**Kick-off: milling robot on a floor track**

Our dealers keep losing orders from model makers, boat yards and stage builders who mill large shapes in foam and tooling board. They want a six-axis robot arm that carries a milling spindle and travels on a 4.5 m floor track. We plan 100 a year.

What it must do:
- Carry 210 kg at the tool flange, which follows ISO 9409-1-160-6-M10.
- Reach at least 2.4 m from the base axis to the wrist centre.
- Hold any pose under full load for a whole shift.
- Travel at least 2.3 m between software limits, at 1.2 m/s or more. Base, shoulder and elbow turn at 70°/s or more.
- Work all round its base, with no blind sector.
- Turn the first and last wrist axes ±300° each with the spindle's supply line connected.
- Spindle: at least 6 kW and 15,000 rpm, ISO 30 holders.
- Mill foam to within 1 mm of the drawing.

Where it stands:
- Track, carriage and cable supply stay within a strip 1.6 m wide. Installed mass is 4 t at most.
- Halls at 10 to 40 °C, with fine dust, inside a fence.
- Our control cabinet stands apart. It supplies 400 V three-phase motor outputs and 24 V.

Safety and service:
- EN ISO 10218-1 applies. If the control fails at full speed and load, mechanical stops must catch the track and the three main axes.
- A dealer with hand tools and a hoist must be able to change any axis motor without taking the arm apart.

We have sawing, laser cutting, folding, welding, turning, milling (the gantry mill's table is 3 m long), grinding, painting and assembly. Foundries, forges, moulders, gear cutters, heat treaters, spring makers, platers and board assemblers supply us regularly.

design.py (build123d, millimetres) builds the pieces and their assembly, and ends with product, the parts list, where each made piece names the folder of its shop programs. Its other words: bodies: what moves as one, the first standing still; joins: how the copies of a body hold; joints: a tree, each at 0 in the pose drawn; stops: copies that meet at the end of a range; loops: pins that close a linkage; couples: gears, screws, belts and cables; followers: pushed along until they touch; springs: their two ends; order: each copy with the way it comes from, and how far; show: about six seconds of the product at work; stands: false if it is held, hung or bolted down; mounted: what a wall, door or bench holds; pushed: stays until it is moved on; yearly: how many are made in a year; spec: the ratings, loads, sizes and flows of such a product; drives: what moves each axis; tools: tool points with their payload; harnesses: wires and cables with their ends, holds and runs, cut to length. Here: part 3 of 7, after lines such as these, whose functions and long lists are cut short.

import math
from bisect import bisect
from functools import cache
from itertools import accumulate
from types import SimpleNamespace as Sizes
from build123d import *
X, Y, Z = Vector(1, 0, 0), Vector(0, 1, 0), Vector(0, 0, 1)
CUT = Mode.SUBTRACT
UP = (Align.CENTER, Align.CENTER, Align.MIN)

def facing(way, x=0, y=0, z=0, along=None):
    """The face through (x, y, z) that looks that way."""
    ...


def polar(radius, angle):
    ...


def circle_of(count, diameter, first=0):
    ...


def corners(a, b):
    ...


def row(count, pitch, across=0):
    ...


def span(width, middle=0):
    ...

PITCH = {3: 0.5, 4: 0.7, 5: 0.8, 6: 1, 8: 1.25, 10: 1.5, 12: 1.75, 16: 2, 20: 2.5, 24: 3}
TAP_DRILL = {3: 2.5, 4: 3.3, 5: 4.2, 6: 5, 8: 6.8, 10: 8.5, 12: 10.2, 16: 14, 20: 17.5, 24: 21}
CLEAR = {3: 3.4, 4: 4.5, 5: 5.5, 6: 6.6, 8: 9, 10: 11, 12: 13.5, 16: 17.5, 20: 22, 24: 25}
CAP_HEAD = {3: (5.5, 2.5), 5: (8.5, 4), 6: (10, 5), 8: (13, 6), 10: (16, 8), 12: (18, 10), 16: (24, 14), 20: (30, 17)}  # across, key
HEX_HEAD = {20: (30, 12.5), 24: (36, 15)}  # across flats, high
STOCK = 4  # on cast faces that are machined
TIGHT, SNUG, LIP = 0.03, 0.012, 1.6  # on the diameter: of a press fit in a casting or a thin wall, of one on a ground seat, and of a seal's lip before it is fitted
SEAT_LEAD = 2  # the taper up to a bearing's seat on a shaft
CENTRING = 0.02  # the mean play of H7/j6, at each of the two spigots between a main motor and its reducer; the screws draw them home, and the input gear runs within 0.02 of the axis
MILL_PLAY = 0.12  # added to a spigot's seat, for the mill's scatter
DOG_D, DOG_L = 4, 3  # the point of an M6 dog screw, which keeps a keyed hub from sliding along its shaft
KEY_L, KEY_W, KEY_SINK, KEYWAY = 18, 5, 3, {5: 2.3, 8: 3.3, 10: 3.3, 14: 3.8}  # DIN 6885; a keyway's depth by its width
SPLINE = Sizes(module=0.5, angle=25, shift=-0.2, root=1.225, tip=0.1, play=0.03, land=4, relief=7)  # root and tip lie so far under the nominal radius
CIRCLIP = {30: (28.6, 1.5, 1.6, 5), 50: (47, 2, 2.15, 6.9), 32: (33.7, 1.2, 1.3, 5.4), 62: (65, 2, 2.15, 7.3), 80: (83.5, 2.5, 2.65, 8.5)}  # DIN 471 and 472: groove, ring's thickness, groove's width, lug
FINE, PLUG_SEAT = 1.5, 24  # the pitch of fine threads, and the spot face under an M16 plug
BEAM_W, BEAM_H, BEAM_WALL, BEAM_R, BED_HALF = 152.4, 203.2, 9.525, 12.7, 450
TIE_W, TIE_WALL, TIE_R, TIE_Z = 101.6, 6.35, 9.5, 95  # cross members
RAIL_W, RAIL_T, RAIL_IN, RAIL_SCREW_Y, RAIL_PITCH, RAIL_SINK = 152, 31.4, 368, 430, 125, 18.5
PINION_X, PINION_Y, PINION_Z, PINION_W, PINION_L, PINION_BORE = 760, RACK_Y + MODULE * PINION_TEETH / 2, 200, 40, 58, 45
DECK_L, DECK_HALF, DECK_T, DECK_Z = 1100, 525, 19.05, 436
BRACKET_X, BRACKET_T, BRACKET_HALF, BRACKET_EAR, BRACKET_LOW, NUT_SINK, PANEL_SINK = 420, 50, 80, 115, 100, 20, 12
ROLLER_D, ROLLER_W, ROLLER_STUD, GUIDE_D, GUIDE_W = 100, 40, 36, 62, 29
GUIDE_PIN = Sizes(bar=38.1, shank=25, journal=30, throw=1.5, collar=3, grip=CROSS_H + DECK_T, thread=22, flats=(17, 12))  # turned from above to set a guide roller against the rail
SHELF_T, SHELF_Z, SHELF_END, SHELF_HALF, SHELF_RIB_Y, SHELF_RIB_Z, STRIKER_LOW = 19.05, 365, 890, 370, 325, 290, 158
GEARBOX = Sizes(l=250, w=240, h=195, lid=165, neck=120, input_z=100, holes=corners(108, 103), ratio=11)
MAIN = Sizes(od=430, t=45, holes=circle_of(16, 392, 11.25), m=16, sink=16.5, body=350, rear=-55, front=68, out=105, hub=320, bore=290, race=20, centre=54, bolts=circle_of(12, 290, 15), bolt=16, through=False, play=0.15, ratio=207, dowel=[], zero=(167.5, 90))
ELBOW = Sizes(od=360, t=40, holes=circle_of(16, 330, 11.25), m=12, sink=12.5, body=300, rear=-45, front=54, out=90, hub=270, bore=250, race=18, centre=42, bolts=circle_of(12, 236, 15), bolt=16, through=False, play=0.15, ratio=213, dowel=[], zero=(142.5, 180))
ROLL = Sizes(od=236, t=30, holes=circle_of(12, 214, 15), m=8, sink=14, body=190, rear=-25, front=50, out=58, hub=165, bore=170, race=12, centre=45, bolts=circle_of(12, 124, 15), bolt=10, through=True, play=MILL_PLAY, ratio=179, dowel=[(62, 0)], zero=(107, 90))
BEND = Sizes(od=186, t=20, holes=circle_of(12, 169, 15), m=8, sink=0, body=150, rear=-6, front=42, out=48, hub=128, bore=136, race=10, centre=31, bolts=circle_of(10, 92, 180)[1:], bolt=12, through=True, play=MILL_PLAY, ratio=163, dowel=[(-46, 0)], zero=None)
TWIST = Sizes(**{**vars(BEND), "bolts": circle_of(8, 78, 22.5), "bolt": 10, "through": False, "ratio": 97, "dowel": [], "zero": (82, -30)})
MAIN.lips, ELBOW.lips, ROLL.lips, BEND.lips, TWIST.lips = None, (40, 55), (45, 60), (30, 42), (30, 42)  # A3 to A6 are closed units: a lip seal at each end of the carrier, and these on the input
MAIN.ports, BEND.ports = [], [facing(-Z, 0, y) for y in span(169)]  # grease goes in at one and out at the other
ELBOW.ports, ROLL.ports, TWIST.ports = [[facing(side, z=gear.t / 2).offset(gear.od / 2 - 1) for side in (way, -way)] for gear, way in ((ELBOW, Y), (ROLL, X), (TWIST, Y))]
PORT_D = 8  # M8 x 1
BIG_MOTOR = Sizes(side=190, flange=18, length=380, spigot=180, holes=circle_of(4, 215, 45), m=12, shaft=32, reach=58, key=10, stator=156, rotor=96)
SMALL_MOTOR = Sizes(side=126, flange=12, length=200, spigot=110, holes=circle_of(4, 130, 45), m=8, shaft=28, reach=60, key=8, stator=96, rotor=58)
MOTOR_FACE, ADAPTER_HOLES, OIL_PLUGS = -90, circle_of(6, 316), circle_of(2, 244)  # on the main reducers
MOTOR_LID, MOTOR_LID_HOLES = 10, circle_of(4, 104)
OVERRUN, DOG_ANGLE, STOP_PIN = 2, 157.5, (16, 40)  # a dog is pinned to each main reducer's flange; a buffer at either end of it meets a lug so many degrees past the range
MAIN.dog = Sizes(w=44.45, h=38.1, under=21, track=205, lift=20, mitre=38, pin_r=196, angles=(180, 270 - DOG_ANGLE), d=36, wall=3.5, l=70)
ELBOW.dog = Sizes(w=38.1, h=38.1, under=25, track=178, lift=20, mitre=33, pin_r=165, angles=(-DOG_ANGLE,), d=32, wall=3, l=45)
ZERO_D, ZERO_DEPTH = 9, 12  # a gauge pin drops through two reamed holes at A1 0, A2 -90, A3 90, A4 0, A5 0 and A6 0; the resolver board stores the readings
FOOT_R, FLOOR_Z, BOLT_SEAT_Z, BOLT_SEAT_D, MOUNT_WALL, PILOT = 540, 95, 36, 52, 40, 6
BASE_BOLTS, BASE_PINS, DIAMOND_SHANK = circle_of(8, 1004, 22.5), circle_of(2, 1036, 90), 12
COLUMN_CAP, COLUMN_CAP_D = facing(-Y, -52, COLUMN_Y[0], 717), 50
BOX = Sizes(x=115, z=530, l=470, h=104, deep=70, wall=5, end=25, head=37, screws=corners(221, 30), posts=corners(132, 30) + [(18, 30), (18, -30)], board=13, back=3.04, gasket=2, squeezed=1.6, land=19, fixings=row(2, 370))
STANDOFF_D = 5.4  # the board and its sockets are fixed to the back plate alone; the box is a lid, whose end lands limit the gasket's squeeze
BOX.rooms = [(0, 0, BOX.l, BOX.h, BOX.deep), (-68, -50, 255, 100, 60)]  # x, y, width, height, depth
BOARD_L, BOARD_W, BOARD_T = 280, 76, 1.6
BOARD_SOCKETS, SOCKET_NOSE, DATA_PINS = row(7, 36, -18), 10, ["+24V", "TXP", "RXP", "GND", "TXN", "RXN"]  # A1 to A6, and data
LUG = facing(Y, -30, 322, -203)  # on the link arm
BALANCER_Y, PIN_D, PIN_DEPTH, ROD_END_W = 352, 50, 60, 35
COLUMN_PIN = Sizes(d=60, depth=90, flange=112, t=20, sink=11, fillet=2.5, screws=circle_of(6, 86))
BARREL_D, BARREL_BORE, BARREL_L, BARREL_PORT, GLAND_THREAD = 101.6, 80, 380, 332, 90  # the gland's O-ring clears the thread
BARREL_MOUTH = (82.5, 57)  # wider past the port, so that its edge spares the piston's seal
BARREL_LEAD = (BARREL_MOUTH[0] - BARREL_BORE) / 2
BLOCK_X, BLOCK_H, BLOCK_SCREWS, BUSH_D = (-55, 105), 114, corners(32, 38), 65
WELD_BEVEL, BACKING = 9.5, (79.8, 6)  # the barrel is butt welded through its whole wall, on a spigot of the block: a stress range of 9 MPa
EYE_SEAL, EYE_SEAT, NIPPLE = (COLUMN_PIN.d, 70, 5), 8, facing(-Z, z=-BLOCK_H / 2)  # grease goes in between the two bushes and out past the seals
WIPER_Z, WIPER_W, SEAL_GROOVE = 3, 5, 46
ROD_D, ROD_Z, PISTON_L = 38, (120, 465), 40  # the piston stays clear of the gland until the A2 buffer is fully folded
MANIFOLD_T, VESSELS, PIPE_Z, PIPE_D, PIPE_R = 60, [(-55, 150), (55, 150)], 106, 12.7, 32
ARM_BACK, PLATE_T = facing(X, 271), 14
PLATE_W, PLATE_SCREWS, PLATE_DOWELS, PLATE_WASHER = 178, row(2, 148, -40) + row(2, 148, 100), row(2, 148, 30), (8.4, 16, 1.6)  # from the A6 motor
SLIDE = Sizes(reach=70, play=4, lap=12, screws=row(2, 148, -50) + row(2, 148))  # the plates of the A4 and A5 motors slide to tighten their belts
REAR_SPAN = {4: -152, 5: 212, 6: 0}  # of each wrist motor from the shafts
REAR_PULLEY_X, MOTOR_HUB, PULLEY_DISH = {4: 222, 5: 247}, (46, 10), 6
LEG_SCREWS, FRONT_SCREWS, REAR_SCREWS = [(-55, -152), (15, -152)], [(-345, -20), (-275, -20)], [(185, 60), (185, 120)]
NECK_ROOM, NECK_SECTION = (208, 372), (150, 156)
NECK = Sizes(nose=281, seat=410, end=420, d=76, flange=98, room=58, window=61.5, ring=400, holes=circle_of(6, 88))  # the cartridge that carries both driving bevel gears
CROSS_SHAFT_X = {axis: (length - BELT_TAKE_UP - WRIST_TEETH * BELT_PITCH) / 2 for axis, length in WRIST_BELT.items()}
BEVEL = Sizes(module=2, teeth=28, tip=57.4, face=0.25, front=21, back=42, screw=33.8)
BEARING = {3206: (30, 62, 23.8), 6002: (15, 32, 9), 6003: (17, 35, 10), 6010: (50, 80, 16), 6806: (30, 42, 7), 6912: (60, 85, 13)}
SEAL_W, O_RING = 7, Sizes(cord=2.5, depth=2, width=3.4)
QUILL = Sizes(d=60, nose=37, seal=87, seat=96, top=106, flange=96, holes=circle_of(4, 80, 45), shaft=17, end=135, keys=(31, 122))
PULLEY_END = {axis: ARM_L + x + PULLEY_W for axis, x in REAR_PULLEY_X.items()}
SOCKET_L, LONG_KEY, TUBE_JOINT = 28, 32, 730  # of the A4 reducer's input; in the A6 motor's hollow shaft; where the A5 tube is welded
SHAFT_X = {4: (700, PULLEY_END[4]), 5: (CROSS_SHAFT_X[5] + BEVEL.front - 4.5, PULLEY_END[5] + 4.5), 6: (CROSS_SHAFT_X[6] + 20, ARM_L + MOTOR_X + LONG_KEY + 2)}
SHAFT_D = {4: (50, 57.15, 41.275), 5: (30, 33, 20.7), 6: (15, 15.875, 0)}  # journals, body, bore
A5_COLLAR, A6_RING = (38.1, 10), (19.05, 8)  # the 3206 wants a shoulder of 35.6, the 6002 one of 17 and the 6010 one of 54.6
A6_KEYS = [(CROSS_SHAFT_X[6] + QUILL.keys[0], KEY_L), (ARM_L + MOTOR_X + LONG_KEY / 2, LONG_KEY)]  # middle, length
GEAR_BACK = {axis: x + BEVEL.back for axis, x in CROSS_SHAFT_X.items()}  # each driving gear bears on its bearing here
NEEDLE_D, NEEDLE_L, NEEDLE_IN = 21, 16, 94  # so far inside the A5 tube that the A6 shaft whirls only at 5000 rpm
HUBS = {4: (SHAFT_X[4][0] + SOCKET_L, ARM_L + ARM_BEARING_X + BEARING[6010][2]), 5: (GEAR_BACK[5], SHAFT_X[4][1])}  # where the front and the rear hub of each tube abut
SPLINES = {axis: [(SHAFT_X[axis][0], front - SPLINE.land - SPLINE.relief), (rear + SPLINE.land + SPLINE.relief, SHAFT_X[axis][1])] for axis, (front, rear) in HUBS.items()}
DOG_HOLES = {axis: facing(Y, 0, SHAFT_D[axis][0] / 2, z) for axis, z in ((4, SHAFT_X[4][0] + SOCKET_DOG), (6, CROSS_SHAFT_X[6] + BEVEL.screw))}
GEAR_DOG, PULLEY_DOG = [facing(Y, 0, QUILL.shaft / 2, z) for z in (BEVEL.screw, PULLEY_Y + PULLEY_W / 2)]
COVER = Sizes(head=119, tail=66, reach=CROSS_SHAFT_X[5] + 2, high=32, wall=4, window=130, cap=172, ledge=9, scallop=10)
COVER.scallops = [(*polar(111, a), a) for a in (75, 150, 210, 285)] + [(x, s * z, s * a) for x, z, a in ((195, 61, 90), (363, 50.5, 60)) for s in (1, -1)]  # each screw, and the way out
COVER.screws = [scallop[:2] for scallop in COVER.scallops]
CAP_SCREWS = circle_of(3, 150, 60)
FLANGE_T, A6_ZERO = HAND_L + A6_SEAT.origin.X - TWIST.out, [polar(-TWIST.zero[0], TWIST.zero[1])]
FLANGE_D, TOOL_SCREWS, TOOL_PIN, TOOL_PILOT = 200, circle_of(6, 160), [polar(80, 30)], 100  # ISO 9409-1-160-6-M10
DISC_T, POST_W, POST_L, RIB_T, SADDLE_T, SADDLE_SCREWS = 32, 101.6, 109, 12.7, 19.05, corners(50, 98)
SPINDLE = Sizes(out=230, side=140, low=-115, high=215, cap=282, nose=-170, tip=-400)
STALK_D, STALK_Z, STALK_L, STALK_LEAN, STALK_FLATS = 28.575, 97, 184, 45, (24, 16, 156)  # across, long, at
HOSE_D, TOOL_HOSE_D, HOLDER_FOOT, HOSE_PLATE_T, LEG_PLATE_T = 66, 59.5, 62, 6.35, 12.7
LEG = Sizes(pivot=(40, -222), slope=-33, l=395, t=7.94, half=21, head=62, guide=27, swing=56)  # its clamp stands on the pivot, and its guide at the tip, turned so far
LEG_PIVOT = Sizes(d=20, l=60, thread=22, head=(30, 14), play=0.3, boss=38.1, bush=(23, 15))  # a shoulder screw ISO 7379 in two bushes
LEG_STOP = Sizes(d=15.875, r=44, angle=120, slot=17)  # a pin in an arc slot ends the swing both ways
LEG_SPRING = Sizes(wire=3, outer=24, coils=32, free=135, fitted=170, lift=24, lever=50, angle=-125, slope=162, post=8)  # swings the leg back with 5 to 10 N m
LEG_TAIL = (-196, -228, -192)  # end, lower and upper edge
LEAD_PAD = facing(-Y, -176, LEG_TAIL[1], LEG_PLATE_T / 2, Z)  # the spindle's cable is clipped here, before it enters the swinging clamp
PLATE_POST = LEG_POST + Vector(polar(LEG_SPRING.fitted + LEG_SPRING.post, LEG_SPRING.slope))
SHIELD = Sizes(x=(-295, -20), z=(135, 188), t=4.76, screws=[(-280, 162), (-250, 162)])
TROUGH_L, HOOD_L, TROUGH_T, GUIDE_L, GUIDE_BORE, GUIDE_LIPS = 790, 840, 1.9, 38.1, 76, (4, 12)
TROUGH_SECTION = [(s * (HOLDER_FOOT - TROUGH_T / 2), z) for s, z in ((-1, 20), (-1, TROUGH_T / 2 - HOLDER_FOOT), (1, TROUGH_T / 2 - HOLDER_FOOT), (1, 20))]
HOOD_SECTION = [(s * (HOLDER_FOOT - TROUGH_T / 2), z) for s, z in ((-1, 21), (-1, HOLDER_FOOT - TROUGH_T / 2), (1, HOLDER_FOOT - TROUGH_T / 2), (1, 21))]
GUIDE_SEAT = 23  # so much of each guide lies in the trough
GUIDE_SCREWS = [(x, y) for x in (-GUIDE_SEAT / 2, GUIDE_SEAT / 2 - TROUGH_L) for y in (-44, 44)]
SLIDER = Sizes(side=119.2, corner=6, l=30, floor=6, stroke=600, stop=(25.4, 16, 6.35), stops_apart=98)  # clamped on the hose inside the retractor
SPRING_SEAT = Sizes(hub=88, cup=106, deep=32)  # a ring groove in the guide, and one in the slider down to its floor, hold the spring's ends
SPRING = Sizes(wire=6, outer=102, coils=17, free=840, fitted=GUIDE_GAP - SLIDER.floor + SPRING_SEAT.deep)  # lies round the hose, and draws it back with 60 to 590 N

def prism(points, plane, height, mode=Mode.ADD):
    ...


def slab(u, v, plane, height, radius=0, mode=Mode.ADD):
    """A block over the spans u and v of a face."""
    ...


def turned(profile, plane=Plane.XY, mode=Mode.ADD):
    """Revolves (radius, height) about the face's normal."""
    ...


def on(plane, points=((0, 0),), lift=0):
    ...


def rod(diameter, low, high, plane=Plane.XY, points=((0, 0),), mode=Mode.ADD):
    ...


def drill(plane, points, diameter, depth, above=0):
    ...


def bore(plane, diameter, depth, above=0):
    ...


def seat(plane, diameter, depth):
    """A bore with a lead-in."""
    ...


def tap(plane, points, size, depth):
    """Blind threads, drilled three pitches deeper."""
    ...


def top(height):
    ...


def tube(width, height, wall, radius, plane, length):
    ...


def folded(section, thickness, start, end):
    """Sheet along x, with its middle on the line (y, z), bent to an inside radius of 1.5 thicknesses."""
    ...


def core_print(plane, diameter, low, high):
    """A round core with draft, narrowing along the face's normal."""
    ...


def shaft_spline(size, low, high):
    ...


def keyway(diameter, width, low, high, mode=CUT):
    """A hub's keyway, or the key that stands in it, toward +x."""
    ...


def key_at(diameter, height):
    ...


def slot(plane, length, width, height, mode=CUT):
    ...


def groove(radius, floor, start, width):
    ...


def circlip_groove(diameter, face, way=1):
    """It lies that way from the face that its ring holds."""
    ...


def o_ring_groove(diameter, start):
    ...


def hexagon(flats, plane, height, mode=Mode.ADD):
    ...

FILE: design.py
def make_box_back():
    """Shuts the box."""
    with BuildPart() as back:
        slab(span(BOX.l), span(BOX.h), Plane.XY, BOX.back, 14)
        drill(top(BOX.back), BOX.screws + BOX.fixings, CLEAR[6], BOX.back)
        drill(top(BOX.back), BOX.posts, STANDOFF_D, BOX.back)
        drill(top(BOX.back), [(x, -y) for x, y in BOARD_SOCKETS], 16.4, BOX.back)
    return back.part


def make_box_gasket():
    with BuildPart() as gasket:
        slab(span(BOX.l - 2 * BOX.land - 1), span(BOX.h), Plane.XY, BOX.gasket, 3)
        slab(span(BOX.l - 2 * BOX.end), span(BOX.h - 3 * BOX.wall), Plane.XY, BOX.gasket, 10, CUT)
    return gasket.part


def resolver_pins(axis):
    source = "ARM" if axis < 4 else "WRIST"
    return [f"{winding}{end}" for end in "PN" for winding in (f"{source}_EXC", f"SIN{axis}", f"COS{axis}")] + [f"TEMP{axis}", "GND"]


def make_resolver_board():
    with BuildPart() as board:
        Box(BOARD_L, BOARD_W, BOARD_T, align=UP)
        drill(top(BOARD_T), BOX.posts, 3.2, BOARD_T)
    return board.part

# ---- Counterbalance
def pin_profile(diameter, depth, tight, collar, height, length, radius):
    """A pin that sits in its bore below z = 0, with a collar and a journal above."""
    root, journal, end = (diameter + tight) / 2, diameter / 2 - 0.02, height + length
    return [(0, -depth), (root - 1, -depth), (root, 3 - depth), (root, 0, 0.8), (collar / 2, 0), (collar / 2, height), (journal, height, radius), (journal, end - 1), (journal - 1, end), (0, end)]


COLUMN_PIN_PROFILE = pin_profile(COLUMN_PIN.d, COLUMN_PIN.depth, 0.03, COLUMN_PIN.flange, COLUMN_PIN.t, BARREL_D + 0.4, COLUMN_PIN.fillet)
LINK_PIN_PROFILE = pin_profile(PIN_D, PIN_DEPTH, 0.05, 68, BALANCER_Y - ROD_END_W / 2 - LUG.origin.Y - 0.2, ROD_END_W + 0.4, 0.8)


def make_column_pin():
    with BuildPart() as pin:
        turned(COLUMN_PIN_PROFILE)
        tap(top(COLUMN_PIN_PROFILE[-1][1]), [(0, 0)], 12, 24)
        drill(top(COLUMN_PIN.t), COLUMN_PIN.screws, CLEAR[10], COLUMN_PIN.t)
        drill(top(COLUMN_PIN.t), COLUMN_PIN.screws, 18, COLUMN_PIN.sink)
    return pin.part


def make_link_pin():
    with BuildPart() as pin:
        turned(LINK_PIN_PROFILE)
        tap(top(LINK_PIN_PROFILE[-1][1]), [(0, 0)], 12, 24)
        tap(facing(-Z, z=-PIN_DEPTH), [(0, 0)], 16, 32)
    return pin.part


def make_eye_block():
    with BuildPart() as block:
        slab(BLOCK_X, span(BLOCK_H), facing(Y, y=-BARREL_D / 2), BARREL_D)
        bore(facing(Y, y=BARREL_D / 2), BUSH_D, BARREL_D)
        for way in (Y, -Y):
            seat(facing(way).offset(BARREL_D / 2), EYE_SEAL[1], EYE_SEAT)
        bore(NIPPLE, 6, 8)
        bore(NIPPLE, TAP_DRILL[6], BLOCK_H / 2)
        rod(BACKING[0], 0, BACKING[1], facing(-X, BLOCK_X[0]))
        tap(facing(X, BLOCK_X[1]), BLOCK_SCREWS, 10, 24)
        drill(facing(-X, BLOCK_X[0], 0, -25), [(0, 0)], 6.8, 24, BACKING[1])  # vents the room behind the piston
        drill(facing(-Z, BLOCK_X[0] + 16, 0, -BLOCK_H / 2), [(0, 0)], 5, BLOCK_H / 2 - 25)
    return block.part


def make_barrel():
    """From its rear end; the port looks toward +x."""
    port = facing(X, BARREL_D / 2, 0, BARREL_PORT)
    with BuildPart() as barrel:
        rod(BARREL_D, 0, BARREL_L)
        chamfer(barrel.edges().sort_by(Axis.Z)[0], WELD_BEVEL)
        bore(top(BARREL_L), BARREL_BORE, BARREL_L)
        bore(top(BARREL_L), GLAND_THREAD, 28)
        bore(top(BARREL_L - 24), GLAND_THREAD + 0.6, 4)
        bore(top(BARREL_L), *BARREL_MOUTH)
        for diameter, depth, length in ((BARREL_MOUTH[0], 28, 3), (BARREL_BORE, BARREL_MOUTH[1], 4)):  # cones lead the seals in
            turned([(0, 0), (diameter / 2 + BARREL_LEAD, 0), (diameter / 2, -length), (0, -length)], top(BARREL_L - depth), CUT)
        bore(port, PIPE_D + 0.1, 20)
    return barrel.part


GLAND_PROFILE = [(19.05, -40), (40.2, -40), (41.2, -38), *groove(41.2, 38.9, -36, 4), (41.2, -23)]
GLAND_PROFILE += [*[(GLAND_THREAD / 2 - less, z) for less, z in ((1.5, -23), (0, -21.5), (0, -4), (1.5, -4), (1.5, 0))], (50, 0), (50, 9), (49, 10)]
GLAND_PROFILE += [(21, 10), (21, WIPER_Z + WIPER_W), *groove(19.05, SEAL_GROOVE / 2, WIPER_Z + WIPER_W, -WIPER_W)[1:], *groove(19.05, SEAL_GROOVE / 2, -14, -6)]  # the wiper keeps the dust out of the guide and the seal
PISTON_PROFILE = [(15, 14), (16, 14), (16, 2), (16.7, 0), (39, 0), (39.95, 1), (39.95, 16), (33, 16), (33, 24), (39.95, 24), (39.95, PISTON_L - 1), (39, PISTON_L), (15, PISTON_L)]
ROD_PROFILE = [(0, ROD_Z[0] - 40), (13.5, ROD_Z[0] - 40), (15, ROD_Z[0] - 38.5), (15, ROD_Z[0] - 4), (13.5, ROD_Z[0] - 4), (13.5, ROD_Z[0]), (18, ROD_Z[0]), (ROD_D / 2, ROD_Z[0] + 3)]
ROD_LAND, ROD_RING = 31.96, ROD_Z[1] + 4  # a land with an O-ring seals the piston on the rod
ROD_PROFILE += [(ROD_D / 2, ROD_Z[1]), (ROD_LAND / 2, ROD_Z[1]), *o_ring_groove(ROD_LAND, ROD_RING), *[(r, ROD_Z[1] + z) for r, z in ((ROD_LAND / 2, 11), (13.5, 11), (13.5, 15), (15, 15), (15, 38.5), (13.5, 40), (0, 40))]]
SPANNER_HOLES = circle_of(2, 62)


def make_gland():
    with BuildPart() as gland:
        turned(GLAND_PROFILE)
        drill(top(10), SPANNER_HOLES, 7, 7)
    return gland.part


def make_piston():
    with BuildPart() as piston:
        turned(PISTON_PROFILE)
        drill(top(PISTON_L), SPANNER_HOLES, 7, 7)
    return piston.part


def make_piston_rod():
    with BuildPart() as piston_rod:
        turned(ROD_PROFILE)
    return piston_rod.part


PIPE_START, PIPE_END = (BLOCK_X[0] - BARREL_PORT, 0, 42), BLOCK_X[1] - 8


def make_oil_pipe():
    with BuildPart() as pipe:
        with BuildLine() as path:
            FilletPolyline(PIPE_START, (PIPE_START[0], 0, PIPE_Z), (PIPE_END, 0, PIPE_Z), radius=PIPE_R)
        with BuildSketch(Plane(PIPE_START)):
            Circle(PIPE_D / 2)
            Circle(PIPE_D / 2 - 1.6, mode=CUT)
        sweep(path=path.line)
    return pipe.part


MANIFOLD_HALF, MANIFOLD_TOP = 105, 200
MANIFOLD_PORTS = [(facing(s * X, s * MANIFOLD_HALF, VESSELS[0][1], 36), MANIFOLD_HALF) for s in (1, -1)] + [(facing(Y, 0, MANIFOLD_TOP, 36), MANIFOLD_TOP - PIPE_Z - 1)]


def make_manifold():
    """Lies on its front face, with y up."""
    right = [(BARREL_D / 2, -105, 12), (BARREL_D / 2, 60, 20), (MANIFOLD_HALF, 105, 20), (MANIFOLD_HALF, MANIFOLD_TOP, 30)]
    front = facing(-Z, along=-X)
    with BuildPart() as block:
        prism(right + [(-u, v, r) for u, v, r in right[::-1]], Plane.XY, MANIFOLD_T)
        drill(front, BLOCK_SCREWS, CLEAR[10], MANIFOLD_T)
        for points, size in ((VESSELS, 24), ([(0, PIPE_Z)], 16)):
            drill(front, points, size, 24)
            drill(front, points, size - FINE, 46)
        for port, depth in MANIFOLD_PORTS:
            bore(port, 16, 18)
            bore(port, 16 - FINE, depth)
    return block.part


# ---- Wrist drives
PLATE_ENDS = (REAR_SPAN[4] + SLIDE.reach + SLIDE.play, REAR_SPAN[5] - SLIDE.reach - SLIDE.play)


def motor_seat():
    seat(top(PLATE_T), SMALL_MOTOR.spigot + MILL_PLAY / 2, PLATE_T)
    drill(top(PLATE_T), SMALL_MOTOR.holes, 8, PLATE_T)


def make_motor_plate():
    """Centres the A6 motor. It goes on last, over the sliding plates' tongues; the belts are put on through its opening."""
    with BuildPart() as plate:
        slab(span(PLATE_W), PLATE_ENDS, Plane.XY, PLATE_T)
        for end in PLATE_ENDS:
            slab(span(PLATE_W), span(2 * SLIDE.lap, end), Plane.XY, PLATE_T / 2, mode=CUT)
        drill(top(PLATE_T), PLATE_SCREWS, CLEAR[8], PLATE_T)
        drill(top(PLATE_T), PLATE_DOWELS, 6, PLATE_T)
        motor_seat()
    return plate.part


TONGUE_T = PLATE_T / 2 - 0.2


def make_sliding_plate():
    half, reach = PLATE_W / 2, SLIDE.reach
    with BuildPart() as plate:
        prism([(-half, -reach), (half, -reach), (half, reach, 50), (-half, reach, 50)], Plane.XY, PLATE_T)
        slab(span(PLATE_W), (-reach - SLIDE.lap, -reach), Plane.XY, TONGUE_T)
        for x, y in SLIDE.screws:
            slot(facing(Z, x, y, along=Y), CLEAR[8] + 2 * SLIDE.play, CLEAR[8], PLATE_T)
        motor_seat()
    return plate.part


def hub_seat(axis, side, clip=None):
    """From where the front (0) or rear (1) hub abuts, outward: its land, the hob's relief, the spline with any circlip groove, and a lead-in."""
    size, start, end, way = SHAFT_D[axis][0], HUBS[axis][side], SHAFT_X[axis][side], 2 * side - 1
    slip, floor, tip, land = size / 2 - 0.01, size / 2 - SPLINE.root - 0.05, size / 2 - SPLINE.tip, start + way * SPLINE.land
    relief = [(slip, land), (floor, land), (floor, land + way * SPLINE.relief), (tip, land + way * SPLINE.relief)]
    return [(slip, start + way * SEAT_LEAD), *relief, *(circlip_groove(2 * tip, clip, way) if clip else []), (tip, end - way * 0.5), (tip - 0.5, end)]


def shaft_end(axis, side, bearing, clip, collar=None):
    """From a shoulder outward: the bearing's seat and the hub's."""
    (size, body, _), step, way = SHAFT_D[axis], HUBS[axis][side], 2 * side - 1
    tight, outer, shoulder = (size + SNUG) / 2, (collar or body) / 2, step - way * BEARING[bearing][2]
    return [(outer, shoulder - way * 2), (outer - 0.4, shoulder), (tight, shoulder), (tight, step), *hub_seat(axis, side, clip)]


def needle_seat(end, way):
    """From an end of the A5 tube inward."""
    wide, tight, mouth = NEEDLE_D / 2 + 0.25, (NEEDLE_D - TIGHT) / 2, end + way * NEEDLE_IN
    return [(wide, end), (wide, mouth - way * 0.1), (tight, mouth), (tight, mouth + way * NEEDLE_L), (SHAFT_D[5][2] / 2, mouth + way * NEEDLE_L)]


def a4_tube_profile():
    (front, rear), (size, body, inside), (_, nest, width) = SHAFT_X[4], SHAFT_D[4], BEARING[6806]
    slip, floor = size / 2 - 0.01, rear - width - 2
    outside = [*hub_seat(4, 0)[::-1], (slip, front + SOCKET_L), (body / 2, front + SOCKET_L), *shaft_end(4, 1, 6010, rear - PULLEY_DISH)]
    return outside + [(nest / 2 + 0.5, rear), (nest / 2, rear - 0.5), (nest / 2, floor), (inside / 2, floor), (inside / 2, front)]


TUBE_SPIGOT = (27, 10)  # lines the two lengths up for welding; in one, the tube is too long for the lathe


def a5_profile(front):
    (_, body, inside), (spigot, length) = SHAFT_D[5], TUBE_SPIGOT
    if front:
        collar, back = A5_COLLAR[0], GEAR_BACK[5] + BEARING[3206][2] + A5_COLLAR[1]
        end, radius = [(body / 2, back), (collar / 2, back)] + shaft_end(5, 0, 3206, CROSS_SHAFT_X[5] + BEVEL.front, collar) + needle_seat(SHAFT_X[5][0], 1), spigot / 2 - 0.02
    else:
        end, radius, length = shaft_end(5, 1, 6806, PULLEY_END[5]) + needle_seat(SHAFT_X[5][1], -1), spigot / 2, length + 1
    return end + [(inside / 2, TUBE_JOINT + length), (radius, TUBE_JOINT + length), (radius, TUBE_JOINT), (body / 2, TUBE_JOINT)]


def make_a4_tube():
    """Like the other long shafts, it is measured from the wrist centre."""
    with BuildPart() as shaft:
        turned(a4_tube_profile())
        for ends in SPLINES[4]:
            shaft_spline(SHAFT_D[4][0], *ends)
        bore(DOG_HOLES[4], DOG_D, 2 * DOG_L, 1)
    return shaft.part


def make_a5_gear_shaft():
    with BuildPart() as shaft:
        turned(a5_profile(True))
        shaft_spline(SHAFT_D[5][0], *SPLINES[5][0])
    return shaft.part


def make_a5_tube():
    with BuildPart() as shaft:
        turned(a5_profile(False))
        shaft_spline(SHAFT_D[5][0], *SPLINES[5][1])
    return shaft.part


NOSE_BACK = GEAR_BACK[6] + BEARING[6002][2]
A6_COLLAR = (NOSE_BACK + A6_RING[1], CROSS_SHAFT_X[5])


def make_a6_shaft():
    (front, rear), (size, collar, _) = SHAFT_X[6], SHAFT_D[6]
    with BuildPart() as shaft:
        rod(size + SNUG, front, A6_COLLAR[0])
        rod(collar, *A6_COLLAR)
        rod(size, A6_COLLAR[1], rear)
        chamfer([shaft.edges().sort_by(Axis.Z)[end] for end in (0, -1)], 0.3)
        for middle, length in A6_KEYS:
            slot(key_at(size, middle), length, KEY_W, KEY_W)
        bore(DOG_HOLES[6], DOG_D, DOG_L, 1)
    return shaft.part


SHOULDER_PROFILE = [(d / 2, z) for d, z in ((SHAFT_D[6][0], 0), (A6_RING[0], 0), A6_RING, (SHAFT_D[6][0], A6_RING[1]))]


def make_shoulder_ring():
    """Pressed home against the A6 shaft's ground step with a sharp edge, it gives the nose bearing a full, square shoulder."""
    with BuildPart() as ring:
        turned(SHOULDER_PROFILE)
    return ring.part


NOSE_BORE, NECK_BORE, NECK_FIT = BEARING[6002][1] - SNUG, BEARING[3206][1] - SNUG, NECK.d - 0.03
NECK_PROFILE = [
    (23, NECK.nose), (37.5, NECK.nose + 14.5), (37.5, NECK_ROOM[1] - 2), (NECK_FIT / 2, NECK_ROOM[1]), *o_ring_groove(NECK_FIT, NECK.ring), (NECK_FIT / 2, NECK.seat), (NECK.flange / 2, NECK.seat), (NECK.flange / 2, NECK.end),
    (32, NECK.end), (NECK_BORE / 2, NECK.end - 1), *circlip_groove(NECK_BORE, GEAR_BACK[5] + BEARING[3206][2])[::-1], (NECK_BORE / 2, GEAR_BACK[5]), (NECK.room / 2, GEAR_BACK[5]), (NECK.room / 2, NOSE_BACK + 6),
    (13.5, NOSE_BACK + 6), (13.5, NOSE_BACK), (NOSE_BORE / 2, NOSE_BACK), *circlip_groove(NOSE_BORE, GEAR_BACK[6], -1), (NOSE_BORE / 2, NECK.nose + 0.5), (16.5, NECK.nose),
]
NECK_WINDOW = facing(X, 16, 0, CROSS_SHAFT_X[5])


def make_neck_cartridge():
    """Holds a bearing right behind each driving gear."""
    with BuildPart() as cartridge:
        turned(NECK_PROFILE)
        bore(NECK_WINDOW, NECK.window, 0, NECK.d / 2)
        drill(top(NECK.end), NECK.holes, CLEAR[5], NECK.end - NECK.seat)
    return cartridge.part


QUILL_BORE, QUILL_FIT, QUILL_SEAL = 35 - SNUG, QUILL.d - 0.02, (20, 30)
QUILL_PROFILE = [
    (18, QUILL.nose), (29, QUILL.nose), (QUILL_FIT / 2, QUILL.nose + 1), *o_ring_groove(QUILL_FIT, QUILL.seal), (QUILL_FIT / 2, QUILL.seat), (48, QUILL.seat), (48, QUILL.top),
    (18, QUILL.top), (QUILL_BORE / 2, QUILL.top - 0.5), *groove(QUILL_BORE / 2, QUILL_SEAL[1] / 2, QUILL.seat, 52 - QUILL.seat), (QUILL_BORE / 2, QUILL.nose + 0.5),
]
CROSS_SHAFT_PROFILE = [(0, 20), (8, 20), (8.505, 21), (8.505, 52), (QUILL_SEAL[0] / 2, 52), (QUILL_SEAL[0] / 2, QUILL.seat - 1.5), (9.5, QUILL.seat), (8.505, QUILL.seat), (8.505, QUILL.end - 1), (8, QUILL.end), (0, QUILL.end)]


def make_quill():  # carries a bevel gear's shaft
    with BuildPart() as quill:
        turned(QUILL_PROFILE)
        drill(top(QUILL.top), QUILL.holes, CLEAR[6], QUILL.top - QUILL.seat)
    return quill.part


def make_cross_shaft():
    with BuildPart() as shaft:
        turned(CROSS_SHAFT_PROFILE)
        for height in QUILL.keys:
            slot(key_at(QUILL.shaft, height), KEY_L, KEY_W, KEY_W)
        for hole in (GEAR_DOG, PULLEY_DOG):
            bore(hole, DOG_D, DOG_L, 1)
    return shaft.part


def cover_outline(inset):
    """A drop round the wrist centre and the rear pulley."""
    head, tail, reach = COVER.head - inset, COVER.tail - inset, COVER.reach
    with BuildSketch() as drop:
        Circle(head)
        with Locations((reach, 0)):
            Circle(tail)
        Polygon((0, -tail - 8), (reach, -tail), (reach, tail), (0, tail + 8), align=None)
        fillet([v for v in drop.vertices() if 50 < v.X < 150], 70 + inset)
    return drop.sketch


def cover_skin():
    with BuildPart() as skin:
        loft([top(z) * cover_outline(inset) for z, inset in ((-STOCK, 0), (10, 1), (23, 5.5), (COVER.high, 14))])
    return skin.part


def cover_core():
    with BuildPart() as core:
        loft([top(z) * cover_outline(inset) for z, inset in ((-30, 16), (-STOCK, 15), (COVER.high - COVER.wall, 16))], ruled=True)
        rod(14, COVER.high - 12, COVER.high, points=CAP_SCREWS, mode=CUT)
        core_print(top(COVER.high), COVER.window, -10, 25)
    return core.part


def make_belt_cover():
    with BuildPart() as cover:
        add(cover_skin())
        add(cover_core(), mode=CUT)
        split(bisect_by=Plane.XY)
        drill(top(COVER.high), CAP_SCREWS, 3, 12)
        with BuildSketch(top(COVER.ledge)):
            for x, y, angle in COVER.scallops:
                with Locations(Pos(x, y) * Rot(0, 0, angle) * Pos(COVER.scallop / 2, 0)):
                    SlotCenterToCenter(COVER.scallop, COVER.scallop)
        extrude(amount=COVER.high, mode=CUT)
        drill(top(COVER.ledge), COVER.screws, CLEAR[5], COVER.ledge)
    return cover.part


def make_wrist_cap():
    with BuildPart() as cap:
        turned([(0, 3), (60, 3), (60, -2), (COVER.window / 2 - 0.4, -2), (COVER.window / 2 - 0.4, 0), (COVER.cap / 2, 0), (COVER.cap / 2, 7, 4), (0, 7)])
        with Locations(*on(top(7), CAP_SCREWS)):
            CounterBoreHole(CLEAR[3] / 2, 3.5, 4)
    return cap.part


FLANGE_PROFILE = [(64.5, -4), (89, -4), (90, -3), (90, 8), (99, 8), (FLANGE_D / 2, 9), (FLANGE_D / 2, FLANGE_T - 1), (99, FLANGE_T), (50.5, FLANGE_T), (TOOL_PILOT / 2, FLANGE_T - 0.5), (TOOL_PILOT / 2, FLANGE_T - PILOT), (12.5, FLANGE_T - PILOT), (12.5, 0), (TWIST.hub / 2, 0), (TWIST.hub / 2, -3.5)]


def make_tool_flange():
    with BuildPart() as flange:
        turned(FLANGE_PROFILE)
        with Locations(*on(top(FLANGE_T - PILOT), TWIST.bolts)):
            CounterBoreHole(CLEAR[10] / 2, 9, 11)
        tap(top(FLANGE_T), TOOL_SCREWS, 10, 21)
        drill(top(FLANGE_T), TOOL_PIN, 10, 12)
        drill(top(FLANGE_T), A6_ZERO, ZERO_D, FLANGE_T + 4)
    return flange.part


# ---- Spindle bracket and hose package
DISC_PROFILE = [(0, -5), (49, -5), (TOOL_PILOT / 2 - 0.05, -4), (TOOL_PILOT / 2 - 0.05, 0), (99, 0), (FLANGE_D / 2, 1), (FLANGE_D / 2, DISC_T - 1), (99, DISC_T), (0, DISC_T)]
STALK = facing(Y, 0, STALK_Z, DISC_T / 2)
STALK_STUDS, RELIEF_L, RELIEF_R = [Sizes(d=20, pitch=FINE, l=26, neck=17.6), Sizes(d=16, pitch=PITCH[16], l=19, neck=13)], 3.5, 1.5


def stud_profile(stud):
    """From the shoulder outward, with a round relief."""
    neck, outer = stud.neck / 2, stud.d / 2
    return [(STALK_D / 2, 0), (neck, 0, RELIEF_R), (neck, RELIEF_L, RELIEF_R), (outer, RELIEF_L + outer - neck), (outer, stud.l - 1.5), (outer - 1.5, stud.l), (0, stud.l)]


STALK_PROFILE = [(r, -z, *rest) for r, z, *rest in stud_profile(STALK_STUDS[0])[::-1]] + [(r, STALK_L + z, *rest) for r, z, *rest in stud_profile(STALK_STUDS[1])]


def make_bracket_disc():
    with BuildPart() as disc:
        turned(DISC_PROFILE)
        face = top(DISC_T).rotated((0, 0, STALK_LEAN))
        drill(face, TOOL_SCREWS, CLEAR[10], DISC_T)
        drill(face, TOOL_PIN, 10.2, DISC_T)
        slab(span(80), span(DISC_T), STALK, 5, mode=CUT)
        drill(face, A6_ZERO, ZERO_D + 0.5, DISC_T)
        bore(STALK, 20, 29)
        bore(STALK, 20 - FINE, 34)
    return disc.part


def make_bracket_post():
    with BuildPart() as post:
        tube(POST_W, POST_W, TIE_WALL, BEAM_R, Plane.XY, POST_L)
    return post.part


def make_bracket_rib():
    with BuildPart() as rib:
        Box(RIB_T, 2.5 * RIB_T, POST_L, align=(Align.CENTER, Align.MIN, Align.MIN))
    return rib.part


def make_spindle_plate():
    with BuildPart() as plate:
        slab(span(SPINDLE.side), span(224), Plane.XY, SADDLE_T, 10)
        drill(top(SADDLE_T), SADDLE_SCREWS, CLEAR[10], SADDLE_T)
        drill(top(SADDLE_T), [p for p in TOOL_SCREWS if abs(p[1]) > 1] + [(0, 0)], 19, SADDLE_T)  # for the key, and a vent
    return plate.part


def make_hose_stalk():
    with BuildPart() as stalk:
        turned(STALK_PROFILE)
        across, length, height = STALK_FLATS
        for way in (X, -X):  # for a spanner
            slab(span(STALK_D), span(length), facing(way, z=height).offset(across / 2), STALK_D, mode=CUT)
    return stalk.part


def make_leg_plate():
    with BuildPart() as plate:
        prism([(-80, -130, 12), (45, -130, 15), (70, -205, 30), (70, -250, 26), (0, -250, 30), (-60, -215, 60), (-140, LEG_TAIL[1], 60), (*LEG_TAIL[:2], 6), (*LEG_TAIL[::2], 16), (-80, -176, 20)], Plane.XY, LEG_PLATE_T)
        drill(top(LEG_PLATE_T), LEG_SCREWS, CLEAR[10], LEG_PLATE_T)
        drill(top(LEG_PLATE_T), [LEG.pivot], LEG_PIVOT.d + 1, LEG_PLATE_T)
        drill(top(LEG_PLATE_T), [(PLATE_POST.X, PLATE_POST.Y)], LEG_SPRING.post, LEG_PLATE_T)
        tap(LEAD_PAD, [(0, 0)], 8, 12)
    return plate.part


LEG_BOSS_L = LEG_PIVOT.l - LEG_PIVOT.play - LEG_PLATE_T
LEG_BOSS_PROFILE = [(LEG_PIVOT.bush[0] / 2, 0), (LEG_PIVOT.boss / 2, 0), (LEG_PIVOT.boss / 2, LEG_BOSS_L), (LEG_PIVOT.bush[0] / 2 + 0.5, LEG_BOSS_L), (LEG_PIVOT.bush[0] / 2, LEG_BOSS_L - 1)]


def make_leg_boss():
    with BuildPart() as hub:
        turned(LEG_BOSS_PROFILE)
    return hub.part


def make_leg_stop():
    with BuildPart() as pin:
        rod(LEG_STOP.d, 0, round(LEG_BOSS_L + LEG.t - 1))
    return pin.part


def make_hose_leg():
    """Lies along x from its pivot."""
    neck, rest = math.sqrt(LEG.head**2 - LEG.half**2), LEG_STOP.angle - LEG.slope
    play = math.degrees((LEG_STOP.slot - LEG_STOP.d) / 2 / LEG_STOP.r)
    with BuildPart() as leg:
        with BuildSketch() as shape:
            Circle(LEG.head)
            with Locations((LEG.l / 2, 0)):
                SlotCenterToCenter(LEG.l, 2 * LEG.half)
            fillet([v for v in shape.vertices() if abs(v.X - neck) < 1], 30)
            SlotArc(Edge.make_three_point_arc(*[polar(LEG_STOP.r, rest - a) for a in (play, LEG.swing / 2, LEG.swing - play)]), LEG_STOP.slot, mode=CUT)
        extrude(amount=LEG.t)
        drill(top(LEG.t), [(0, 0), (LEG.l, 0)], 16.5, LEG.t)
        drill(top(LEG.t), [polar(LEG_SPRING.lever, LEG_SPRING.angle - LEG.slope)], LEG_SPRING.post, LEG.t)
    return leg.part


def make_leg_spring():
    return make_sleeve(LEG_SPRING.outer - 2 * LEG_SPRING.wire, LEG_SPRING.outer, LEG_SPRING.fitted)


def make_front_stay():
    with BuildPart() as stay:
        prism([(-400, -105, 30), (-265, -105, 20), (-225, 165, 40), (-265, 255, 8), (-340, 246, 8), (-435, 30, 80)], Plane.XY, HOSE_PLATE_T)
        drill(top(HOSE_PLATE_T), FRONT_SCREWS, CLEAR[10], HOSE_PLATE_T)
        drill(top(HOSE_PLATE_T), SHIELD.screws, CLEAR[6], HOSE_PLATE_T)
    return stay.part


def make_cable_shield():
    """Keeps the motors' cables off the top of the forearm."""
    with BuildPart() as shield:
        slab(SHIELD.x, SHIELD.z, top(-SHIELD.t), SHIELD.t, 8)
        drill(Plane.XY, SHIELD.screws, 6, SHIELD.t)
    return shield.part


def make_rear_stay():
    with BuildPart() as stay:
        prism([(160, 35, 12), (210, 35, 12), (210, 150, 40), (160, 306, 8), (95, 298, 8), (160, 135, 40)], Plane.XY, HOSE_PLATE_T)
        drill(top(HOSE_PLATE_T), REAR_SCREWS, CLEAR[10], HOSE_PLATE_T)
    return stay.part


def make_retractor_trough():
    with BuildPart() as trough:
        folded(TROUGH_SECTION, TROUGH_T, -TROUGH_L, 0)
        drill(facing(-Z, z=-HOLDER_FOOT), GUIDE_SCREWS, CLEAR[6], TROUGH_T)
    return trough.part


def make_retractor_hood():
    with BuildPart() as hood:
        folded(HOOD_SECTION, TROUGH_T, -HOOD_L, 0)
        drill(top(HOLDER_FOOT), GUIDE_SCREWS, CLEAR[6], TROUGH_T)
    return hood.part


def make_hose_guide():  # the hose slides through it, over a round lip at each side
    half = HOLDER_FOOT - TROUGH_T
    with BuildPart() as guide:
        slab(span(2 * half - 1), span(2 * half), top(-GUIDE_L / 2), GUIDE_L, 6)
        bore(top(GUIDE_L / 2), GUIDE_BORE, GUIDE_L)
        for lip, radius in zip((0, -1), GUIDE_LIPS):
            fillet(guide.faces().sort_by(Axis.Z)[lip].inner_wires()[0].edges(), radius)
        with BuildSketch(top(-GUIDE_L / 2)):
            Circle(SPRING_SEAT.cup / 2)
            Circle(SPRING_SEAT.hub / 2, mode=CUT)
        extrude(amount=SPRING_SEAT.deep, mode=CUT)
        for way in (Y, -Y):
            tap(facing(way, z=(GUIDE_SEAT - GUIDE_L) / 2).offset(half), row(2, 2 * GUIDE_SCREWS[1][1]), 6, 16)
    return guide.part


def make_slider_stop():  # one lies in each corner of the trough, out of the coils' reach
    with BuildPart() as stop:
        Box(*SLIDER.stop, align=(Align.MAX, Align.CENTER, Align.MIN))
    return stop.part


def make_return_spring():
    return make_sleeve(SPRING.outer - 2 * SPRING.wire, SPRING.outer, SPRING.fitted)


# ---- Bought units
def make_sleeve(inside, outside, length):
    """A bush, seal, needle bearing or coil spring, by its envelope."""
    with BuildPart() as sleeve:
        rod(outside, 0, length)
        bore(top(length), inside, length)
    return sleeve.part


def make_hose_slider():
    with BuildPart() as slider:
        slab(span(SLIDER.side), span(SLIDER.side), Plane.XY, SLIDER.l, SLIDER.corner)
        bore(top(SLIDER.l), SPRING_SEAT.cup, SLIDER.l - SLIDER.floor)
        rod(SPRING_SEAT.hub, 0, SLIDER.l)
        bore(top(SLIDER.l), TOOL_HOSE_D, SLIDER.l)
    return slider.part


def make_inner_ring(inside, outside, width):
    return make_sleeve(inside, inside + 0.3 * (outside - inside), width)


def make_outer_ring(inside, outside, width):
    return make_sleeve(inside + 0.3 * (outside - inside) + 0.1, outside, width)


def make_o_ring(inside, cord):
    with BuildPart() as ring:
        Torus((inside + cord) / 2, cord / 2)
    return ring.part


@cache
def make_cap_screw(size, length):
    head, key = CAP_HEAD[size]
    with BuildPart() as screw:
        turned([(0, -length), (size / 2 - 0.6, -length), (size / 2, 0.6 - length), (size / 2, 0), (head / 2, 0), (head / 2, 0.9 * size), (head / 2 - 0.1 * size, size), (0, size)])
        hexagon(key, top(size), -0.55 * size, CUT)
    return screw.part


def make_hex_bolt(size, length):
    with BuildPart() as bolt:
        rod(size, -length, 0)
        hexagon(HEX_HEAD[size][0], Plane.XY, HEX_HEAD[size][1])
    return bolt.part


def make_nut(size, flats, height):
    with BuildPart() as nut:
        hexagon(flats, Plane.XY, height)
        bore(top(height), size, height)
    return nut.part


def make_set_screw():
    with BuildPart() as screw:
        turned([(0, -6), (2, -6), (3, -5), (3, 0), (0, 0)])
        hexagon(3, Plane.XY, -3, CUT)
    return screw.part


def make_dog_screw():
    with BuildPart() as screw:
        turned([(0, -10), (DOG_D / 2, -10), (DOG_D / 2, DOG_L - 10), (3, DOG_L - 9.4), (3, 0), (0, 0)])
        hexagon(3, Plane.XY, -3, CUT)
    return screw.part


def make_dowel(diameter, length):
    with BuildPart() as dowel:
        rod(diameter, 0, length)
        chamfer(dowel.edges().filter_by(GeomType.CIRCLE), 1)
    return dowel.part


def relieve(head, length, free):
    """Leaves the end of a pin two lands, toward +x and -x."""
    for u, v in corners(head, head):
        prism([(u, 0.25 * v), (u, v), (0, v), (0, 0.8 * v)], top(length), -free, CUT)


def make_clocking_dowel(diameter, length):
    """A straight diamond pin: its lower half is pressed in, its upper half is relieved."""
    shank, head = (diameter + TIGHT) / 2, diameter / 2
    with BuildPart() as dowel:
        turned([(0, 0), (shank - 1, 0), (shank, 2), (shank, length / 2), (head, length / 2), (head, length - 1), (head - 1, length), (0, length)])
        relieve(diameter / 2, length, length / 2)
    return dowel.part

def make_diamond_dowel(diameter, length, free):
    """Its head stands on a shoulder, and is relieved toward +y and -y, so that it only clocks."""
    shank, head, shoulder = (DIAMOND_SHANK + TIGHT) / 2, diameter / 2, length - free
    with BuildPart() as dowel:
        turned([(0, 0), (shank - 1, 0), (shank, 2), (shank, shoulder), (head, shoulder), (head, length - 3), (head - 1, length), (0, length)])
        relieve(head, length, free)
    return dowel.part


def make_key(length):
    with BuildPart() as key:
        slot(Plane.XY, length, KEY_W, KEY_W, Mode.ADD)
    return key.part


def make_circlip(size):
    floor, thickness, _, lug = CIRCLIP[size]
    out = math.copysign(lug, size - floor)
    middle = floor / 2 + 0.55 * out
    eyes = [polar(middle, side * math.degrees(0.9 * lug / middle) - 90) for side in (-1, 1)]
    with BuildPart() as ring:
        turned(groove(floor / 2, floor / 2 + 0.6 * out, 0, thickness))
        rod(0.9 * lug, 0, thickness, points=eyes)
        drill(top(thickness), eyes, 0.4 * lug, thickness)
        slab(span(lug), (-size, 0), Plane.XY, thickness, mode=CUT)
    return ring.part


def make_screw_plug():
    with BuildPart() as plug:
        turned([(0, -12), (8, -12), (8, 0), (10.5, 0), (10.5, 4), (0, 4)])
        hexagon(8, top(4), -7, CUT)
    return plug.part


def make_grease_plug():
    with BuildPart() as plug:
        turned([(0, -8), (PORT_D / 2, -8), (PORT_D / 2, 0), (6, 0), (6, 3), (0, 3)])
        hexagon(4, top(3), -5, CUT)
    return plug.part


def make_grease_nipple():
    with BuildPart() as nipple:
        turned([(0, -5.5), (3, -5.5), (3, 3), (2.4, 5), (2.4, 6.5), (3.25, 8), (2, 10), (0, 10)])
        hexagon(7, Plane.XY, 3)
    return nipple.part


def make_valve(diameter, length):
    """A fill coupling or a burst disc, by its envelope."""
    with BuildPart() as valve:
        rod(16, -12, 0)
        hexagon(22, Plane.XY, 10)
        rod(diameter, 10, length)
    return valve.part


def make_hole_plug():
    wall = (COLUMN_CAP_D + 0.08) / 2
    with BuildPart() as plug:
        turned([(0, 0), (wall - 2, 0), (wall - 2, -12), (wall - 1, -12), (wall, -10), (wall, 0), (wall + 5, 0), (wall + 5, 3, 2), (0, 3)])
    return plug.part


def make_earth_stud():
    with BuildPart() as stud:
        rod(8, -12, 16)
        for z in (0, 7.5):
            hexagon(13, top(z), 5)
    return stud.part


def make_buffer(diameter, length, stud, reach, key=0):
    with BuildPart() as buffer:
        turned([(0, -reach), (stud / 2, -reach), (stud / 2, 0), (diameter / 2, 0), (diameter / 2, length, 0.08 * diameter), (0, length)])
        if key:
            hexagon(key, top(length), -0.7 * key, CUT)
    return buffer.part


ROLLER_GAP = DECK_HALF - RAIL_IN - RAIL_W + 1


def make_track_roller():
    """Its stud's collar bears on z = 0. The ring that rolls is drawn in one with the stud"""
    back, shank = -ROLLER_GAP - ROLLER_W, BRACKET_T - NUT_SINK - 2
    with BuildPart() as roller:
        turned([(0, back), (ROLLER_D / 2, back, 2), (ROLLER_D / 2, -ROLLER_GAP, 2), (28, -ROLLER_GAP), (28, 0), (ROLLER_STUD / 2 - 0.01, 0), (ROLLER_STUD / 2 - 0.01, shank), (12, shank), (12, BRACKET_T - 3), (0, BRACKET_T - 3)])
        hexagon(10, top(BRACKET_T - 3), -8, CUT)
    return roller.part


def make_guide_roller():  # its rings are drawn in one
    with BuildPart() as roller:
        turned([(0, 0), (20, 0), (20, -0.5), (GUIDE_D / 2, -0.5, 1), (GUIDE_D / 2, 0.5 - GUIDE_W, 1), (20, 0.5 - GUIDE_W), (20, -GUIDE_W), (0, -GUIDE_W)])
        bore(Plane.XY, GUIDE_PIN.journal, GUIDE_W)
    return roller.part


GEARBOX_INPUT = facing(-Y, 0, GEARBOX.w / 2, GEARBOX.input_z)  # the motor's flange lies here
GEARBOX_END = PINION_Z - SHELF_Z


def make_gearbox_case():
    with BuildPart() as case:
        for low, high, inset in ((0, GEARBOX.lid - 3, 0), (GEARBOX.lid - 3, GEARBOX.lid, 2), (GEARBOX.lid, GEARBOX.h, 0)):
            slab(span(GEARBOX.l - 2 * inset), span(GEARBOX.w - 2 * inset), top(low), high - low, 14 - inset)
        chamfer(case.faces().sort_by(Axis.Z)[-1].edges(), 3)
        for low in (GEARBOX.lid - 13, GEARBOX.lid):  # flanges at the lid's seam
            slab(span(GEARBOX.l + 16), span(GEARBOX.w - 4), top(low), 10, 14)
        rod(150, GEARBOX.h, GEARBOX.h + 6)
        rod(13, GEARBOX.h + 6, GEARBOX.h + 12, points=circle_of(6, 124))
        rod(GEARBOX.neck, GEARBOX_END + PINION_L + 6, 0)
        bore(top(40), 56.1, 200)
        bore(top(GEARBOX.input_z - 26), 90, GEARBOX.input_z - 36)
        drill(top(GEARBOX.h), GEARBOX.holes, CLEAR[12], GEARBOX.h)
        drill(top(GEARBOX.h), GEARBOX.holes, 20, 12)
        inlet = GEARBOX_INPUT.reverse()
        bore(inlet, BIG_MOTOR.spigot, PILOT)
        bore(inlet, 54, 158)
        drill(inlet, BIG_MOTOR.holes, 12, 28)
    return case.part


def make_gearbox_shaft():
    with BuildPart() as shaft:
        rod(PINION_BORE - 0.02, GEARBOX_END + 1, 0)
        rod(56, GEARBOX_END + PINION_L, 12)
        rod(88, 10.1, GEARBOX.input_z - 26.1)
        keyway(PINION_BORE, 14, GEARBOX_END + 5, GEARBOX_END + PINION_L - 3, Mode.ADD)
        bore(facing(-Z, z=GEARBOX_END + 1), 12, 26)
    return shaft.part


def motor_sockets(motor):
    """The mouths of the power and the resolver socket, which look toward the flange."""
    return [Vector(side * 24, motor.side / 2 + 20, 72 - motor.length) for side in (-1, 1)]


def notched_square(side, notch):
    half = side / 2
    quarter = [(half, half - notch, 4), (half - notch * 0.7, half - notch, 5), (half - notch, half - notch * 0.7, 5), (half - notch, half, 4)]
    return [(u * c - v * s, u * s + v * c, r) for c, s in ((1, 0), (0, 1), (-1, 0), (0, -1)) for u, v, r in quarter]


def motor_rooms(motor):
    """Where the stator, the rear bearing, the brake and the resolver begin."""
    return [round(-motor.length * share) for share in (0.6, 0.68, 0.84, 0.96)]


def make_motor_housing(motor):
    stator, bearing, brake, resolver = motor_rooms(motor)
    with BuildPart() as housing:
        slab(span(motor.side), span(motor.side), Plane.XY, -motor.flange, motor.flange)
        rod(motor.spigot - (CENTRING if motor is BIG_MOTOR else 0.04), 0, 3.5)
        prism(notched_square(motor.side - 6, 0.2 * motor.side), top(-motor.flange), bearing + motor.flange)
        prism(notched_square(motor.side - 16, 0.2 * motor.side), top(bearing), MOTOR_LID - motor.length - bearing)
        prism(notched_square(motor.side - 20, 0.2 * motor.side), top(-motor.length), MOTOR_LID)
        if motor is BIG_MOTOR:
            drill(facing(-Z, z=-motor.length), MOTOR_LID_HOLES, 10, 24)
        rod(0.2 * motor.side, -motor.length - 4, -motor.length)
        for mouth in motor_sockets(motor):
            slab(span(28, mouth.X), (motor.side / 2 - 26, mouth.Y + 14), top(mouth.Z - 52), 28, 6)
            rod(26, mouth.Z - 30, mouth.Z, points=[(mouth.X, mouth.Y)])
        drill(Plane.XY, motor.holes, CLEAR[motor.m], motor.flange)
        rod(motor.shaft + 5, resolver, 4, mode=CUT)
        rod(2 * motor.shaft + 8, bearing, -4, mode=CUT)
        rod(motor.stator, stator, -26, mode=CUT)
        rod(0.8 * motor.stator, brake, bearing - 6, mode=CUT)
        rod(52, resolver, brake - 6, mode=CUT)
    return housing.part


def make_motor_stator(motor):
    return make_sleeve(motor.rotor + 2, motor.stator, -26 - motor_rooms(motor)[0])


def make_motor_brake(motor):
    return make_sleeve(motor.shaft + 4, 0.8 * motor.stator, motor_rooms(motor)[1] - 6 - motor_rooms(motor)[2])


def make_motor_resolver(motor):
    return make_sleeve(motor.shaft + 4, 52, motor_rooms(motor)[2] - 6 - motor_rooms(motor)[3])


def make_motor_bearing(motor):
    return make_sleeve(motor.shaft + 3.06, 2 * motor.shaft + 8, 15)


def make_motor_rotor(motor, hollow=0):
    stator, bearing, _, resolver = motor_rooms(motor)
    with BuildPart() as rotor:
        rod(motor.shaft + 3, resolver + 1, 4)
        rod(motor.shaft + 10, bearing + 15.1, -19.1)
        rod(motor.rotor, stator + 10, -36)
        if hollow:
            seat(top(4), hollow + 0.02, LONG_KEY + 10)
            keyway(hollow, KEY_W, -LONG_KEY - 6, 4)
        else:
            rod(motor.shaft - 0.02, 0, motor.reach)
            keyway(motor.shaft, motor.key, 8, motor.reach - 2, Mode.ADD)
            bore(top(motor.reach), 10, 24)
    return rotor.part


def reducer_races(gear):
    """Where the two main bearings begin, the output seal, and a closed unit's rear seal."""
    return [gear.rear + 6, gear.front - 7 - gear.race, gear.front - 6] + [gear.rear] * bool(gear.lips)


def input_seals(gear):
    """Where they begin; the hollow input of A4 runs right through."""
    return [gear.rear] + [gear.out - SEAL_W] * (gear is ROLL)


def make_reducer_case(gear):
    with BuildPart() as case:
        rod(gear.body - (CENTRING if gear is ELBOW else gear.play), max(gear.rear, -14), gear.front)
        rod(gear.body - 12, gear.rear, 0)
        rod(gear.od, 0, gear.t)
        rod(gear.bore, gear.rear, gear.front, mode=CUT)
        drill(top(gear.t), gear.holes, CLEAR[gear.m], gear.t)
        if gear.sink:
            drill(top(gear.t), gear.holes, CAP_HEAD[gear.m][0] + 1.5, gear.sink)
        if gear in (MAIN, ELBOW):
            drill(top(gear.t), [polar(gear.dog.pin_r, angle) for angle in gear.dog.angles], STOP_PIN[0], STOP_PIN[1] / 2 + 1)
        for port in gear.ports:
            bore(port, PORT_D + 5, 0, 2)
            bore(port, PORT_D, gear.t / 2)
            rod(4, 0, math.hypot(port.origin.X, port.origin.Y), facing(Vector(port.origin.X, port.origin.Y).normalized(), z=gear.t / 2 + 1), mode=CUT)
        if gear.zero:
            drill(top(gear.front if gear.zero[0] < gear.body / 2 else gear.t), [polar(*gear.zero)], ZERO_D, ZERO_DEPTH)
        if gear is MAIN:
            drill(facing(-Z, z=gear.rear), ADAPTER_HOLES, 8, 20)
    return case.part


BEND_COLLARS = [(BEND.rear + SEAL_W, 8), (32, 40)]  # rooms for the bearings of the A5 input
